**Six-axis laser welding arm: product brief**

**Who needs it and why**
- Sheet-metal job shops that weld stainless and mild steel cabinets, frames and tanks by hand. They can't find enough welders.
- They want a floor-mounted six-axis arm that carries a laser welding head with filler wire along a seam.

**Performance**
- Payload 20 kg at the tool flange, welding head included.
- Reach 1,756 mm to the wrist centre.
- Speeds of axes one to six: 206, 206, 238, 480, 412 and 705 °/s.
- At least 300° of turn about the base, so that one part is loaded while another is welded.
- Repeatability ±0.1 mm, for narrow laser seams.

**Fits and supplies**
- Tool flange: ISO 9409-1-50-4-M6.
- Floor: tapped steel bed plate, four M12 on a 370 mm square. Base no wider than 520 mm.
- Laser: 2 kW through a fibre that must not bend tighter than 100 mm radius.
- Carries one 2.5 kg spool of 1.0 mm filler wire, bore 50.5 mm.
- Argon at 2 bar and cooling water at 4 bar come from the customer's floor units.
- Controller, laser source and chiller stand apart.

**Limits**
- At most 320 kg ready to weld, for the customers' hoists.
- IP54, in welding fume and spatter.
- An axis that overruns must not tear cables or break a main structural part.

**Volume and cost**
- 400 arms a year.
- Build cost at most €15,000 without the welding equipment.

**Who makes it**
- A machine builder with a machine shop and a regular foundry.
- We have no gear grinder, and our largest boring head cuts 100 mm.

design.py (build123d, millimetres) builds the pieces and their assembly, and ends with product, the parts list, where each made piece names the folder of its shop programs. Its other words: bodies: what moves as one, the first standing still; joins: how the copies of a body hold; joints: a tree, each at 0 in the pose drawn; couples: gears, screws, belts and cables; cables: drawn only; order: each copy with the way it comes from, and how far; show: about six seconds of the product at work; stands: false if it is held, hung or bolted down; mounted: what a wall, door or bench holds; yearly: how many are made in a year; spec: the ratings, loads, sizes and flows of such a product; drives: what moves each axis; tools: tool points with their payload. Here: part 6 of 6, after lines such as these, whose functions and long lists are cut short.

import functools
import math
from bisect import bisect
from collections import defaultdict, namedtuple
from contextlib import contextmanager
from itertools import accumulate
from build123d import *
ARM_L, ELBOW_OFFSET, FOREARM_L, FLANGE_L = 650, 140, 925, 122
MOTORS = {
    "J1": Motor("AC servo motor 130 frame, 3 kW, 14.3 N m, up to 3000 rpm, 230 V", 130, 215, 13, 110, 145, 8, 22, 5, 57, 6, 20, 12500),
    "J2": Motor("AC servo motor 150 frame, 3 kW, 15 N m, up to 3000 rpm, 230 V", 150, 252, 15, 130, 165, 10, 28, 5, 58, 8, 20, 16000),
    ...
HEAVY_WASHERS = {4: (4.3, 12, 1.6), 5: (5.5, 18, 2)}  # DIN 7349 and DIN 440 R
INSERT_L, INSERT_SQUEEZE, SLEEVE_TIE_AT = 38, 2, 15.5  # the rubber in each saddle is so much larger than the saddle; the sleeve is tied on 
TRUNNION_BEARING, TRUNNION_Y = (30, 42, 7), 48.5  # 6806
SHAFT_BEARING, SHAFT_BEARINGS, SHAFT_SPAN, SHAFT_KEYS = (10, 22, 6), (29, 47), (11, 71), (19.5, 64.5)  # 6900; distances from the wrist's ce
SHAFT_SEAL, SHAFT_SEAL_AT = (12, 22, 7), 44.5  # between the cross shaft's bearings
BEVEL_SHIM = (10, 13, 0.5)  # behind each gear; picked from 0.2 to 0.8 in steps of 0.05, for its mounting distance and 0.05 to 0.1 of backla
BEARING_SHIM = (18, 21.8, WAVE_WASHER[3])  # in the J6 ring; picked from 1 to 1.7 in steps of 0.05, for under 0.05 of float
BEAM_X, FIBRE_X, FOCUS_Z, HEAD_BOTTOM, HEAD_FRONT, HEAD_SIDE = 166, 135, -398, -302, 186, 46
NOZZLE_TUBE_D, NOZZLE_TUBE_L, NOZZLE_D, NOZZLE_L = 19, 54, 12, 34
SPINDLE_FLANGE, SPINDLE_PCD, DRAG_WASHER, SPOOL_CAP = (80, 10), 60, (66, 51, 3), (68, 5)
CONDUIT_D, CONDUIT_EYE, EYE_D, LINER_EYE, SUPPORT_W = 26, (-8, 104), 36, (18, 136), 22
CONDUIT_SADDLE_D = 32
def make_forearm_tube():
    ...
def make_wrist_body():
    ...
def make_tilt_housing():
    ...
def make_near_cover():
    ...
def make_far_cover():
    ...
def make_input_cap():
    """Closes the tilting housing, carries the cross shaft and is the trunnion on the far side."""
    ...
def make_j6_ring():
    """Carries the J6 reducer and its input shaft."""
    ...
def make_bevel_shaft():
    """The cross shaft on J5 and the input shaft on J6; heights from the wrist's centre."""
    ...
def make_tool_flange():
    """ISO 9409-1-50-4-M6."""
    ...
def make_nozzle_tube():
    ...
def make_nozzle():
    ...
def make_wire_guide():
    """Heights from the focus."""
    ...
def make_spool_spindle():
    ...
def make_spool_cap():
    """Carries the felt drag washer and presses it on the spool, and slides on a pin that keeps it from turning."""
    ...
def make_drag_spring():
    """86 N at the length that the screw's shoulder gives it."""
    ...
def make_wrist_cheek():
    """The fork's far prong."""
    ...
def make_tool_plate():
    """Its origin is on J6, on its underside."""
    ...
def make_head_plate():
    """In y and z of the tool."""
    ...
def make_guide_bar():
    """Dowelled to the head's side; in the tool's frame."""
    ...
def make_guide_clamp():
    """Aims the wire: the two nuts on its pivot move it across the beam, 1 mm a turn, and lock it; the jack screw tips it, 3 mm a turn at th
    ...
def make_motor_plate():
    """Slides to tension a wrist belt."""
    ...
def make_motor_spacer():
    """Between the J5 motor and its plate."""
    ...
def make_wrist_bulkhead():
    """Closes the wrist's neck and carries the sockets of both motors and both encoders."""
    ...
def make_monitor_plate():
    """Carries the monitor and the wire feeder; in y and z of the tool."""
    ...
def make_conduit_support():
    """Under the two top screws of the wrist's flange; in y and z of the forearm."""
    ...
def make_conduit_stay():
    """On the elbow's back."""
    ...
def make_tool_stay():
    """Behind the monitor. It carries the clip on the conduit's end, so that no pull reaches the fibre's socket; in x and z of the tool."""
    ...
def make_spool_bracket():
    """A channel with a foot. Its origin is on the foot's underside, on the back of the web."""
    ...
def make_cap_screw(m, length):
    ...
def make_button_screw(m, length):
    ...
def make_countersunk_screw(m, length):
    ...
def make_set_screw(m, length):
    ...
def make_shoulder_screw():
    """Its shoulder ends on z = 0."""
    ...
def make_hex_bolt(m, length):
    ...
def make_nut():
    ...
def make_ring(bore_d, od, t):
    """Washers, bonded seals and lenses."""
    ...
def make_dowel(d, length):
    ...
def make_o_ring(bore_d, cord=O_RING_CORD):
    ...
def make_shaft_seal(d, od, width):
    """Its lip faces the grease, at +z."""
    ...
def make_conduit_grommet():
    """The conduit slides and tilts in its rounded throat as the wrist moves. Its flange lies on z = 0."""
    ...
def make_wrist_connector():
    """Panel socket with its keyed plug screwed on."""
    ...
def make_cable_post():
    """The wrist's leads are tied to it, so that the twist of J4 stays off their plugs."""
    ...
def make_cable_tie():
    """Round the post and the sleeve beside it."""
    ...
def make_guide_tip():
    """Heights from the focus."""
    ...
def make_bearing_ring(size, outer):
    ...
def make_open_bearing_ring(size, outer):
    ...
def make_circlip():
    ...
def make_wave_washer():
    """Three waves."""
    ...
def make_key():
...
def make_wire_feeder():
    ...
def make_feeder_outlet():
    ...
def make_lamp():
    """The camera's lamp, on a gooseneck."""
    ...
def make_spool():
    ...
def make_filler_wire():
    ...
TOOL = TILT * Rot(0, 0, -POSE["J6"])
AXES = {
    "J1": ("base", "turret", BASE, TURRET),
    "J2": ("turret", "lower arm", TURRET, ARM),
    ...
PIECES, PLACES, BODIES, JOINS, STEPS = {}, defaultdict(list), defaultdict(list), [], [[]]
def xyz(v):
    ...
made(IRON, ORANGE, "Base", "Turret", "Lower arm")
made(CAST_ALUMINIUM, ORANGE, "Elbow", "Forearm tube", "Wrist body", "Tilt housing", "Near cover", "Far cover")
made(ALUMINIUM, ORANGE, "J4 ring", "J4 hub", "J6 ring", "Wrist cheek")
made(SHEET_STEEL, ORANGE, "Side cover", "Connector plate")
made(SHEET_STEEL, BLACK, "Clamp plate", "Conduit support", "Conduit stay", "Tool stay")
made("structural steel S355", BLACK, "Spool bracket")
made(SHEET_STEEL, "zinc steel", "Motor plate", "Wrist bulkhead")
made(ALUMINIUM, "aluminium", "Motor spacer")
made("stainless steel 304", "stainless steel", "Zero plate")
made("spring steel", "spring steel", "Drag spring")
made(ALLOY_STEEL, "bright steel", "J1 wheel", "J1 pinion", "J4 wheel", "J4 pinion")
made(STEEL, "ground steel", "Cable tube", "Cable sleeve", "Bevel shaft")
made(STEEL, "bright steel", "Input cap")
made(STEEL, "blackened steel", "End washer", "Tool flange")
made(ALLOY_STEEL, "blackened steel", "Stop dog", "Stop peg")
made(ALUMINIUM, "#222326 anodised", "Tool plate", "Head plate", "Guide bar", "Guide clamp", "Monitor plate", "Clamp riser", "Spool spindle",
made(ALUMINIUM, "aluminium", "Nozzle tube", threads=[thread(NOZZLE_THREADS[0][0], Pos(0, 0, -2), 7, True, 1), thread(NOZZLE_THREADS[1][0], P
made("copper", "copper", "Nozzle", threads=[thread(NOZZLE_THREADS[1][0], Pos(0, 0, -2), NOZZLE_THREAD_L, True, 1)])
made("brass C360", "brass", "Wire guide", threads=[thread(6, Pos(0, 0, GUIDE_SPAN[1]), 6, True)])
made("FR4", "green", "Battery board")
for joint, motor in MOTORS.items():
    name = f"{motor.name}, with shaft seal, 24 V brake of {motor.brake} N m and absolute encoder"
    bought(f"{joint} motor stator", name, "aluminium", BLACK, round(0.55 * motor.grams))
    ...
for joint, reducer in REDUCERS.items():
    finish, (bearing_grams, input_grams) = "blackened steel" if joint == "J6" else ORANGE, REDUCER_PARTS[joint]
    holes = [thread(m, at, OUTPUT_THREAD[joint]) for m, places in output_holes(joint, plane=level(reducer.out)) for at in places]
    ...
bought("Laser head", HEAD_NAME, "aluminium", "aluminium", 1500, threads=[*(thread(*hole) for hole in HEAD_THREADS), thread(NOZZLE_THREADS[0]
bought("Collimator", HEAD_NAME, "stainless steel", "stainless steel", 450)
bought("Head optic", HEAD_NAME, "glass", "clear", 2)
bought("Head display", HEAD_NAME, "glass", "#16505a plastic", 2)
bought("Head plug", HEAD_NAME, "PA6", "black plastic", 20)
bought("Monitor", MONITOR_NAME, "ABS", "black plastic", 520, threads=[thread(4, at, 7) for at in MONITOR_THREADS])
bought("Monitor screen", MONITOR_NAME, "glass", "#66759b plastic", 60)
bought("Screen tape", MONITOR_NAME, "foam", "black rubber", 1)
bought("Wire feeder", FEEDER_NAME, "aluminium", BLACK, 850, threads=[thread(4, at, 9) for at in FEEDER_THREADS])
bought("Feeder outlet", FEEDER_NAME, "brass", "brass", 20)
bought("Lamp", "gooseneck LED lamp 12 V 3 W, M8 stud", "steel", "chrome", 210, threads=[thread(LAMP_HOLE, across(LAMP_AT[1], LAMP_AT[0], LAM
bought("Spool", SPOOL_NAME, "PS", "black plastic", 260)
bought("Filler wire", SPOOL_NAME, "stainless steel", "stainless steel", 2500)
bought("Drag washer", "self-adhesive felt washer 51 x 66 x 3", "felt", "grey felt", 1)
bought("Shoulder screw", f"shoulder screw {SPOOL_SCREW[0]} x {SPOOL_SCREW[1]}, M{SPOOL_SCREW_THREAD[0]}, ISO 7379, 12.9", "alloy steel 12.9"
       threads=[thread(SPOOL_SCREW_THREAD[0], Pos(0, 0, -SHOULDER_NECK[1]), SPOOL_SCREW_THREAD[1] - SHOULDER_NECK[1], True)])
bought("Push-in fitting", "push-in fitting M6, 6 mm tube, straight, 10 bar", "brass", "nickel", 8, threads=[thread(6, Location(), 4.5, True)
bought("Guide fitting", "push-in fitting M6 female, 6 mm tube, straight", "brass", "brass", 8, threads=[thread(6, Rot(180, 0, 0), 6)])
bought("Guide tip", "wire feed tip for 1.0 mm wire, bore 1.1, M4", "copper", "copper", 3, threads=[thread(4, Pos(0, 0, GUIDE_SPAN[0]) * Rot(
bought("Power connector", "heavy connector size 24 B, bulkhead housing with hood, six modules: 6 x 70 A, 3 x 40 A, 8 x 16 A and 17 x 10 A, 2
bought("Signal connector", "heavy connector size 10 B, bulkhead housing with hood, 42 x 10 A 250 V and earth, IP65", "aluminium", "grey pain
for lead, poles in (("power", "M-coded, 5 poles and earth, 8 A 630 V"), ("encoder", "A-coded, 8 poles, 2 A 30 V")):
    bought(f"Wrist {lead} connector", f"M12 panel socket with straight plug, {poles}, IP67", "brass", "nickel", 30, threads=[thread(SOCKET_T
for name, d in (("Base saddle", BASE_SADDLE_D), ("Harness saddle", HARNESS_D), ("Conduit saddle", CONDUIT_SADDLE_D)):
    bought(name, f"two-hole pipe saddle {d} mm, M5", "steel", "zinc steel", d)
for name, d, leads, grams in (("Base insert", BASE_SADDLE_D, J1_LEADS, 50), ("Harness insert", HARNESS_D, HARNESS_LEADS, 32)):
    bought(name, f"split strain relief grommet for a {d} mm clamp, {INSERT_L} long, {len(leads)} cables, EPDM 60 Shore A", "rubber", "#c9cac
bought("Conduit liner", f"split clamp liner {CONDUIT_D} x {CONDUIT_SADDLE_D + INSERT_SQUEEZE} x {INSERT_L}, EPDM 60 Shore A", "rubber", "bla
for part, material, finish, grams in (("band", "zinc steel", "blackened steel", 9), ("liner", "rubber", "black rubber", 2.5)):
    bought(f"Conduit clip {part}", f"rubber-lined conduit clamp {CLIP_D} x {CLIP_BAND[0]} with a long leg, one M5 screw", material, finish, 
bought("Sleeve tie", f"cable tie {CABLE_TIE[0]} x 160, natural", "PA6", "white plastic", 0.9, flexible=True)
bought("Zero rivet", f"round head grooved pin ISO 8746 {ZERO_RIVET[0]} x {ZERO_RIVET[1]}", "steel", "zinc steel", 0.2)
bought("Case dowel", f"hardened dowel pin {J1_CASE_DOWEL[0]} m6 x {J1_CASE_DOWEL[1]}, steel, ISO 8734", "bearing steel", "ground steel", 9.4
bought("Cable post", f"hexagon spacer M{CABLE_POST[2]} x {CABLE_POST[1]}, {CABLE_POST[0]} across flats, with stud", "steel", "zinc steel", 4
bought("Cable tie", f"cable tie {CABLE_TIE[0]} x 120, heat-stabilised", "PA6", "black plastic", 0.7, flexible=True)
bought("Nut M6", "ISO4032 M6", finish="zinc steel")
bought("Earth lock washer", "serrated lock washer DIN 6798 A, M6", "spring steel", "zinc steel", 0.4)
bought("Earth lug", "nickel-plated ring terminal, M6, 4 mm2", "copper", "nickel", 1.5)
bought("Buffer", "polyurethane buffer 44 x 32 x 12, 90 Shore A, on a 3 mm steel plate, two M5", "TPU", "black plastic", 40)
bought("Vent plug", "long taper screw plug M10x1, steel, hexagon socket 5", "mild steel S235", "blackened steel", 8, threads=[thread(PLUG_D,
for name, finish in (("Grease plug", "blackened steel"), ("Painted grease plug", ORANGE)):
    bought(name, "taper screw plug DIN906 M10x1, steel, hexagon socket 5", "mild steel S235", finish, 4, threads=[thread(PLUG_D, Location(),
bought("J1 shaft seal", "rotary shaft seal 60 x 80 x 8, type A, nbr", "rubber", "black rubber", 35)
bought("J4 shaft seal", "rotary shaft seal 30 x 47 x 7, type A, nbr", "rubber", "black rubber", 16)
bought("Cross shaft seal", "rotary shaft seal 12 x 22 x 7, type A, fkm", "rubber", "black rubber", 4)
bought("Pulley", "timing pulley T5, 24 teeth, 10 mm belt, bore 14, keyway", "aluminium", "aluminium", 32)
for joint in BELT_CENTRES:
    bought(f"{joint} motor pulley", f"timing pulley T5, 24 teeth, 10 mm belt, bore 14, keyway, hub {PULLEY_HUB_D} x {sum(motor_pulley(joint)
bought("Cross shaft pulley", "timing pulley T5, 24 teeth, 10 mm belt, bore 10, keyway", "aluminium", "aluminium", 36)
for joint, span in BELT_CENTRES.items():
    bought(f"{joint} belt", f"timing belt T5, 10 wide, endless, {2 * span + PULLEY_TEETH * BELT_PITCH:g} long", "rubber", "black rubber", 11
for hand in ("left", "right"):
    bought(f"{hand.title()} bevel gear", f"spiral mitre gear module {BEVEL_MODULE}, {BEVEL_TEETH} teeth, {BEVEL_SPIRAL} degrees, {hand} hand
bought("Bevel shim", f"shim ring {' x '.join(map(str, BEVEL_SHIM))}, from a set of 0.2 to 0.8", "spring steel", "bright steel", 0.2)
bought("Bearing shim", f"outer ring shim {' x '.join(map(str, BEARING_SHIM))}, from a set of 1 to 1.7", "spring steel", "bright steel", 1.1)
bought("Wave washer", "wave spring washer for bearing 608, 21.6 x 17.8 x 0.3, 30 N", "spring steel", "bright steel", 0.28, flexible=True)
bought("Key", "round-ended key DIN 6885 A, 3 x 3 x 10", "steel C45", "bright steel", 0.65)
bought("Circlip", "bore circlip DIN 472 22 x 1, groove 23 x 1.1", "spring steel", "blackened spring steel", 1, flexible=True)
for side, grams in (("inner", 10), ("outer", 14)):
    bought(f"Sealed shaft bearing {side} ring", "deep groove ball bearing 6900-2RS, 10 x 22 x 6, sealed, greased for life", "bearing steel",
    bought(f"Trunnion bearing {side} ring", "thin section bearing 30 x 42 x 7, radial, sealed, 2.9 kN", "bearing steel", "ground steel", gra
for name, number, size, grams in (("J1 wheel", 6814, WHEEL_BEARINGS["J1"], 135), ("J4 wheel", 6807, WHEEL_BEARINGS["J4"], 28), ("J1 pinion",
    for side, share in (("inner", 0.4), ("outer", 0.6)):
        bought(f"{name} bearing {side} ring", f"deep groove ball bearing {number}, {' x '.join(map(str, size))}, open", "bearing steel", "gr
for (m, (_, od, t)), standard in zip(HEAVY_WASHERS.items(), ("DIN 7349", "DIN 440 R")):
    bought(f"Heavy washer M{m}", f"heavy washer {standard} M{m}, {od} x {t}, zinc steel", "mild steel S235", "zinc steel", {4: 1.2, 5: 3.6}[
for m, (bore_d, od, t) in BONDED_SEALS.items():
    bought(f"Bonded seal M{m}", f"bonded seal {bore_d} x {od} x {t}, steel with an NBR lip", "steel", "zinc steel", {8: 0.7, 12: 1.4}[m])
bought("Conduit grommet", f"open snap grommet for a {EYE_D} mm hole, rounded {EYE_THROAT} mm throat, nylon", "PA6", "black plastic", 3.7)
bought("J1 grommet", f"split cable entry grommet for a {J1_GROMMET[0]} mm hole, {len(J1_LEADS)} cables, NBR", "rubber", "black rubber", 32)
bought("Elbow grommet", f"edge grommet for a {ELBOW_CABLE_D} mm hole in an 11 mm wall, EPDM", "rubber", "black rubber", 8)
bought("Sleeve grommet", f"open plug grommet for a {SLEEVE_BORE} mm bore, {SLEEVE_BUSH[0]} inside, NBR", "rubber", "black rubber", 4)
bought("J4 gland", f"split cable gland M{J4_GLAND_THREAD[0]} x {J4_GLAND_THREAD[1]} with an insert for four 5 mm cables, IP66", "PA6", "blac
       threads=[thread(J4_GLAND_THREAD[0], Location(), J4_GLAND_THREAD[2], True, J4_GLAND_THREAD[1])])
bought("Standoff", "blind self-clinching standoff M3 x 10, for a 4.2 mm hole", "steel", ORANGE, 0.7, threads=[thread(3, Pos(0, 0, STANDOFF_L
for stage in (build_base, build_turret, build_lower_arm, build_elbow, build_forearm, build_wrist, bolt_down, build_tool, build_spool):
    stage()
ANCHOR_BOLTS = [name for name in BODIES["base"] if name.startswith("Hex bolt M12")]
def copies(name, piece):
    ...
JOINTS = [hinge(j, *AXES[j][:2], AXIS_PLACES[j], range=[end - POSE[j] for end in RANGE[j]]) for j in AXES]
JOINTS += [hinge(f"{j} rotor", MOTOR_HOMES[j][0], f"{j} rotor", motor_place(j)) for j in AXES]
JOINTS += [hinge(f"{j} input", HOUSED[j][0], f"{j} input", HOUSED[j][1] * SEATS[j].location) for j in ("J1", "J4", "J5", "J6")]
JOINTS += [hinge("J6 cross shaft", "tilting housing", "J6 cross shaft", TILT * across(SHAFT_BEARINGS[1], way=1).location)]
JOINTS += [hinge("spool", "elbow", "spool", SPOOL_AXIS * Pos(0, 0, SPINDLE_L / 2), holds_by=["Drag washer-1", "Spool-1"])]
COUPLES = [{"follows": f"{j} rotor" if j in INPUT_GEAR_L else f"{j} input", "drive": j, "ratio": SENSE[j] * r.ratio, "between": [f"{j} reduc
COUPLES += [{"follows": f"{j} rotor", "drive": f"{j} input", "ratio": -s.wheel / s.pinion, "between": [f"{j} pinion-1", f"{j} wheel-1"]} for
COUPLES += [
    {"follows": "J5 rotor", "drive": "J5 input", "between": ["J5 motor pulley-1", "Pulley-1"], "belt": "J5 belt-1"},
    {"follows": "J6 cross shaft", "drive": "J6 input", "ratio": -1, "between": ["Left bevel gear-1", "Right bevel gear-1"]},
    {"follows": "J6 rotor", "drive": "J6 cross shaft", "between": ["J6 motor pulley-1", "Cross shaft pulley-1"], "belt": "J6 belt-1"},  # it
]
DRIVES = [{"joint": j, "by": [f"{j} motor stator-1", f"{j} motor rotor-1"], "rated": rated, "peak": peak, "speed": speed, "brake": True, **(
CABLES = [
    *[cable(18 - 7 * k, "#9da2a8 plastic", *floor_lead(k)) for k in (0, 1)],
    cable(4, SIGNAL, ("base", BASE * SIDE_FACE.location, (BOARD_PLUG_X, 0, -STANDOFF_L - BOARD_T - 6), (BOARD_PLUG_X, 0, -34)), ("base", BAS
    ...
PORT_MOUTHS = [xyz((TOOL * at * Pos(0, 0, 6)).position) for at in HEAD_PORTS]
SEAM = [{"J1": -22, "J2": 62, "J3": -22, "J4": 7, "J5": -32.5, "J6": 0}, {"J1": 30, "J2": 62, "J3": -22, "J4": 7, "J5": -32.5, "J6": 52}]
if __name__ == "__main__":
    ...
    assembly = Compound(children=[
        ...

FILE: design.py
        *copies("Dowel 5x14", make_dowel(5, 14)),  # Dowel 5x14
        *copies("Forearm tube", make_forearm_tube()),  # Forearm tube
        *copies("Painted cap screw M5x25", make_cap_screw(5, 25)),  # Painted cap screw M5x25
        *copies("Wrist body", make_wrist_body()),  # Wrist body
        *copies("J5 reducer case", make_reducer_case("J5")),  # J5 reducer case
        *copies("J5 reducer bearing", make_reducer_bearing("J5")),  # J5 reducer bearing
        *copies("J5 reducer output", make_reducer_output("J5")),  # J5 reducer output
        *copies("J5 reducer input", make_j5_input()),  # J5 reducer input
        *copies("Painted cap screw M4x16", make_cap_screw(4, 16)),  # Painted cap screw M4x16
        *copies("Tilt housing", make_tilt_housing()),  # Tilt housing
        *copies("O-ring 66", make_o_ring(66)),  # O-ring 66
        *copies("Input cap", make_input_cap()),  # Input cap
        *copies("Bevel shaft", make_bevel_shaft()),  # Bevel shaft
        *copies("Shaft bearing outer ring", make_open_bearing_ring(SHAFT_BEARING, outer=True)),  # Shaft bearing outer ring
        *copies("Shaft bearing inner ring", make_open_bearing_ring(SHAFT_BEARING, outer=False)),  # Shaft bearing inner ring
        *copies("Wave washer", make_wave_washer()),  # Wave washer
        *copies("Bearing shim", make_ring(*BEARING_SHIM)),  # Bearing shim
        *copies("Cross shaft seal", make_shaft_seal(*SHAFT_SEAL)),  # Cross shaft seal
        *copies("Sealed shaft bearing outer ring", make_bearing_ring(SHAFT_BEARING, outer=True)),  # Sealed shaft bearing outer ring
        *copies("Sealed shaft bearing inner ring", make_bearing_ring(SHAFT_BEARING, outer=False)),  # Sealed shaft bearing inner ring
        *copies("Key", make_key()),  # Key
        *copies("Circlip", make_circlip()),  # Circlip
        *copies("Bevel shim", make_ring(*BEVEL_SHIM)),  # Bevel shim
        *copies("Left bevel gear", make_bevel_gear(-1)),  # Left bevel gear
        *copies("Right bevel gear", make_bevel_gear(1)),  # Right bevel gear
        *copies("Heavy washer M4", make_ring(*HEAVY_WASHERS[4])),  # Heavy washer M4
        *copies("Button screw M4x8", make_button_screw(4, 8)),  # Button screw M4x8
        *copies("J6 ring", make_j6_ring()),  # J6 ring
        *copies("J6 reducer case", make_reducer_case("J6")),  # J6 reducer case
        *copies("J6 reducer bearing", make_reducer_bearing("J6")),  # J6 reducer bearing
        *copies("J6 reducer output", make_reducer_output("J6")),  # J6 reducer output
        *copies("J6 reducer input", make_j6_input()),  # J6 reducer input
        *copies("Cap screw M3x30", make_cap_screw(3, 30)),  # Cap screw M3x30
        *copies("Tool flange", make_tool_flange()),  # Tool flange
        *copies("O-ring 30", make_o_ring(30)),  # O-ring 30
        *copies("Dowel 4x8", make_dowel(4, 8)),  # Dowel 4x8
        *copies("Cap screw M4x12", make_cap_screw(4, 12)),  # Cap screw M4x12
        *copies("J5 motor stator", make_motor_stator("J5")),  # J5 motor stator
        *copies("J5 motor brake", make_motor_brake("J5")),  # J5 motor brake
        *copies("J5 motor encoder", make_motor_encoder("J5")),  # J5 motor encoder
        *copies("J5 power plug", make_motor_plug("J5", 0)),  # J5 power plug
        *copies("J5 encoder plug", make_motor_plug("J5", 1)),  # J5 encoder plug
        *copies("J5 motor rotor", make_motor_rotor("J5")),  # J5 motor rotor
        *copies("Motor plate", make_motor_plate()),  # Motor plate
        *copies("Motor spacer", make_motor_spacer()),  # Motor spacer
        *copies("J5 motor pulley", make_pulley(MOTORS["J5"].shaft, *motor_pulley("J5"))),  # J5 motor pulley
        *copies("J6 motor pulley", make_pulley(MOTORS["J6"].shaft, *motor_pulley("J6"))),  # J6 motor pulley
        *copies("Pulley", make_pulley(MOTORS["J5"].shaft)),  # Pulley
        *copies("Heavy washer M5", make_ring(*HEAVY_WASHERS[5])),  # Heavy washer M5
        *copies("J5 belt", make_belt("J5")),  # J5 belt
        *copies("Trunnion bearing outer ring", make_bearing_ring(TRUNNION_BEARING, outer=True)),  # Trunnion bearing outer ring
        *copies("Trunnion bearing inner ring", make_bearing_ring(TRUNNION_BEARING, outer=False)),  # Trunnion bearing inner ring
        *copies("Wrist cheek", make_wrist_cheek()),  # Wrist cheek
        *copies("Cap screw M5x14", make_cap_screw(5, 14)),  # Cap screw M5x14
        *copies("J6 motor stator", make_motor_stator("J6")),  # J6 motor stator
        *copies("J6 motor brake", make_motor_brake("J6")),  # J6 motor brake
        *copies("J6 motor encoder", make_motor_encoder("J6")),  # J6 motor encoder
        *copies("J6 power plug", make_motor_plug("J6", 0)),  # J6 power plug
        *copies("J6 encoder plug", make_motor_plug("J6", 1)),  # J6 encoder plug
        *copies("J6 motor rotor", make_motor_rotor("J6")),  # J6 motor rotor
        *copies("Cross shaft pulley", make_pulley(SHAFT_BEARING[0], DRIVEN_HUB)),  # Cross shaft pulley
        *copies("J6 belt", make_belt("J6")),  # J6 belt
        *copies("Wrist bulkhead", make_wrist_bulkhead()),  # Wrist bulkhead
        *copies("Cable post", make_cable_post()),  # Cable post
        *copies("Cable tie", make_cable_tie()),  # Cable tie
        *copies("Wrist power connector", make_wrist_connector()),  # Wrist power connector
        *copies("Wrist encoder connector", make_wrist_connector()),  # Wrist encoder connector
        *copies("Cap screw M3x10", make_cap_screw(3, 10)),  # Cap screw M3x10
        *copies("Painted cap screw M5x20", make_cap_screw(5, 20)),  # Painted cap screw M5x20
        *copies("Conduit support", make_conduit_support()),  # Conduit support
        *copies("Conduit grommet", make_conduit_grommet()),  # Conduit grommet
        *copies("Push-in fitting", make_push_in_fitting(male=True)),  # Push-in fitting
        *copies("Near cover", make_near_cover()),  # Near cover
        *copies("Painted cap screw M3x12", make_cap_screw(3, 12)),  # Painted cap screw M3x12
        *copies("Far cover", make_far_cover()),  # Far cover
        *copies("Washer M12", make_ring(13, 24, 2.5)),  # Washer M12
        *copies("Hex bolt M12x40", make_hex_bolt(12, 40)),  # Hex bolt M12x40
        *copies("Dowel 6x12", make_dowel(6, 12)),  # Dowel 6x12
        *copies("Laser head", make_laser_head()),  # Laser head
        *copies("Collimator", make_collimator()),  # Collimator
        *copies("Head display", make_head_display()),  # Head display
        *copies("Head plug", make_head_plug()),  # Head plug
        *copies("Head optic", make_ring(0, *LENS)),  # Head optic
        *copies("Lamp", make_lamp()),  # Lamp
        *copies("Nozzle tube", make_nozzle_tube()),  # Nozzle tube
        *copies("Nozzle", make_nozzle()),  # Nozzle
        *copies("Guide bar", make_guide_bar()),  # Guide bar
        *copies("Dowel 4x16", make_dowel(4, 16)),  # Dowel 4x16
        *copies("Guide clamp", make_guide_clamp()),  # Guide clamp
        *copies("Hex bolt M6x35", make_hex_bolt(6, 35)),  # Hex bolt M6x35
        *copies("Nut M6", make_nut()),  # Nut M6
        *copies("Set screw M4x12", make_set_screw(4, 12)),  # Set screw M4x12
        *copies("Wire guide", make_wire_guide()),  # Wire guide
        *copies("Set screw M4x6", make_set_screw(4, 6)),  # Set screw M4x6
        *copies("Guide fitting", make_push_in_fitting(male=False)),  # Guide fitting
        *copies("Guide tip", make_guide_tip()),  # Guide tip
        *copies("Tool stay", make_tool_stay()),  # Tool stay
        *copies("Conduit clip band", make_clip_band()),  # Conduit clip band
        *copies("Conduit clip liner", make_clip_liner()),  # Conduit clip liner
        *copies("Monitor plate", make_monitor_plate()),  # Monitor plate
        *copies("Countersunk screw M4x12", make_countersunk_screw(4, 12)),  # Countersunk screw M4x12
        *copies("Wire feeder", make_wire_feeder()),  # Wire feeder
        *copies("Feeder outlet", make_feeder_outlet()),  # Feeder outlet
        *copies("Monitor", make_monitor()),  # Monitor
        *copies("Screen tape", make_screen_tape()),  # Screen tape
        *copies("Monitor screen", make_monitor_screen()),  # Monitor screen
        *copies("Head plate", make_head_plate()),  # Head plate
        *copies("Cap screw M6x14", make_cap_screw(6, 14)),  # Cap screw M6x14
        *copies("Tool plate", make_tool_plate()),  # Tool plate
        *copies("Cap screw M6x12", make_cap_screw(6, 12)),  # Cap screw M6x12
        *copies("Spool bracket", make_spool_bracket()),  # Spool bracket
        *copies("Hex bolt M6x16", make_hex_bolt(6, 16)),  # Hex bolt M6x16
        *copies("Spool spindle", make_spool_spindle()),  # Spool spindle
        *copies("Spool", make_spool()),  # Spool
        *copies("Filler wire", make_filler_wire()),  # Filler wire
        *copies("Drag washer", make_ring(DRAG_WASHER[1], DRAG_WASHER[0], DRAG_WASHER[2])),  # Drag washer
        *copies("Spool cap", make_spool_cap()),  # Spool cap
        *copies("Dowel 5x30", make_dowel(5, 30)),  # Dowel 5x30
        *copies("Drag spring", make_drag_spring()),  # Drag spring
        *copies("Shoulder screw", make_shoulder_screw()),  # Shoulder screw
        *copies("Conduit stay", make_conduit_stay()),  # Conduit stay
        *copies("Cap screw M6x16", make_cap_screw(6, 16)),  # Cap screw M6x16
        *copies("Conduit liner", make_ring(CONDUIT_D, CONDUIT_SADDLE_D + INSERT_SQUEEZE, INSERT_L)),  # Conduit liner
        *copies("Conduit saddle", make_saddle(CONDUIT_SADDLE_D)),  # Conduit saddle
        *copies("Cap screw M5x8", make_cap_screw(5, 8)),  # Cap screw M5x8
    ])

product = {
    "name": "Six-axis laser welding arm",
    "yearly": 400,
    "pieces": PIECES,
    "bodies": BODIES,
    "joins": JOINS,
    "joints": JOINTS,
    "couples": COUPLES,
    "drives": DRIVES,
    "tools": [{"on": "Tool flange-1", "at": xyz((TOOL * Pos(0, 0, -FLANGE_L)).position), "payload_kg": 20}],
    "cables": CABLES,
    "order": STEPS[0],
    "show": [
        {"move": SEAM[0], "seconds": 1.4},
        {"move": SEAM[1], "seconds": 2, "steady": True},
        {"move": {"J1": 20, "J2": 45, "J3": -20, "J4": 45, "J5": -50, "J6": -30}, "seconds": 1},
        {"move": {"J1": -150, "J2": 30, "J3": -30, "J4": -30, "J5": -25, "J6": 40}, "seconds": 1.6},
        {"move": dict.fromkeys(AXES, 0), "seconds": 1.4},
    ],
    "stands": False,
    "mounted": ["Base-1", *ANCHOR_BOLTS],
    "spec": {
        "grams": 283000,
        "ip": 54,
        "mates": [["Tool flange-1", "PCD 50"]],
        "flows": [
            {"of": "argon", "bar": 2, "in": PORT_MOUTHS[0], "out": xyz((TOOL * Pos(BEAM_X, 0, HEAD_BOTTOM - NOZZLE_TUBE_L - NOZZLE_L + 2)).position), "bore": 2},
            {"of": "water", "bar": 4, "in": PORT_MOUTHS[1], "out": PORT_MOUTHS[2], "bore": 2.5},
        ],
    },
}
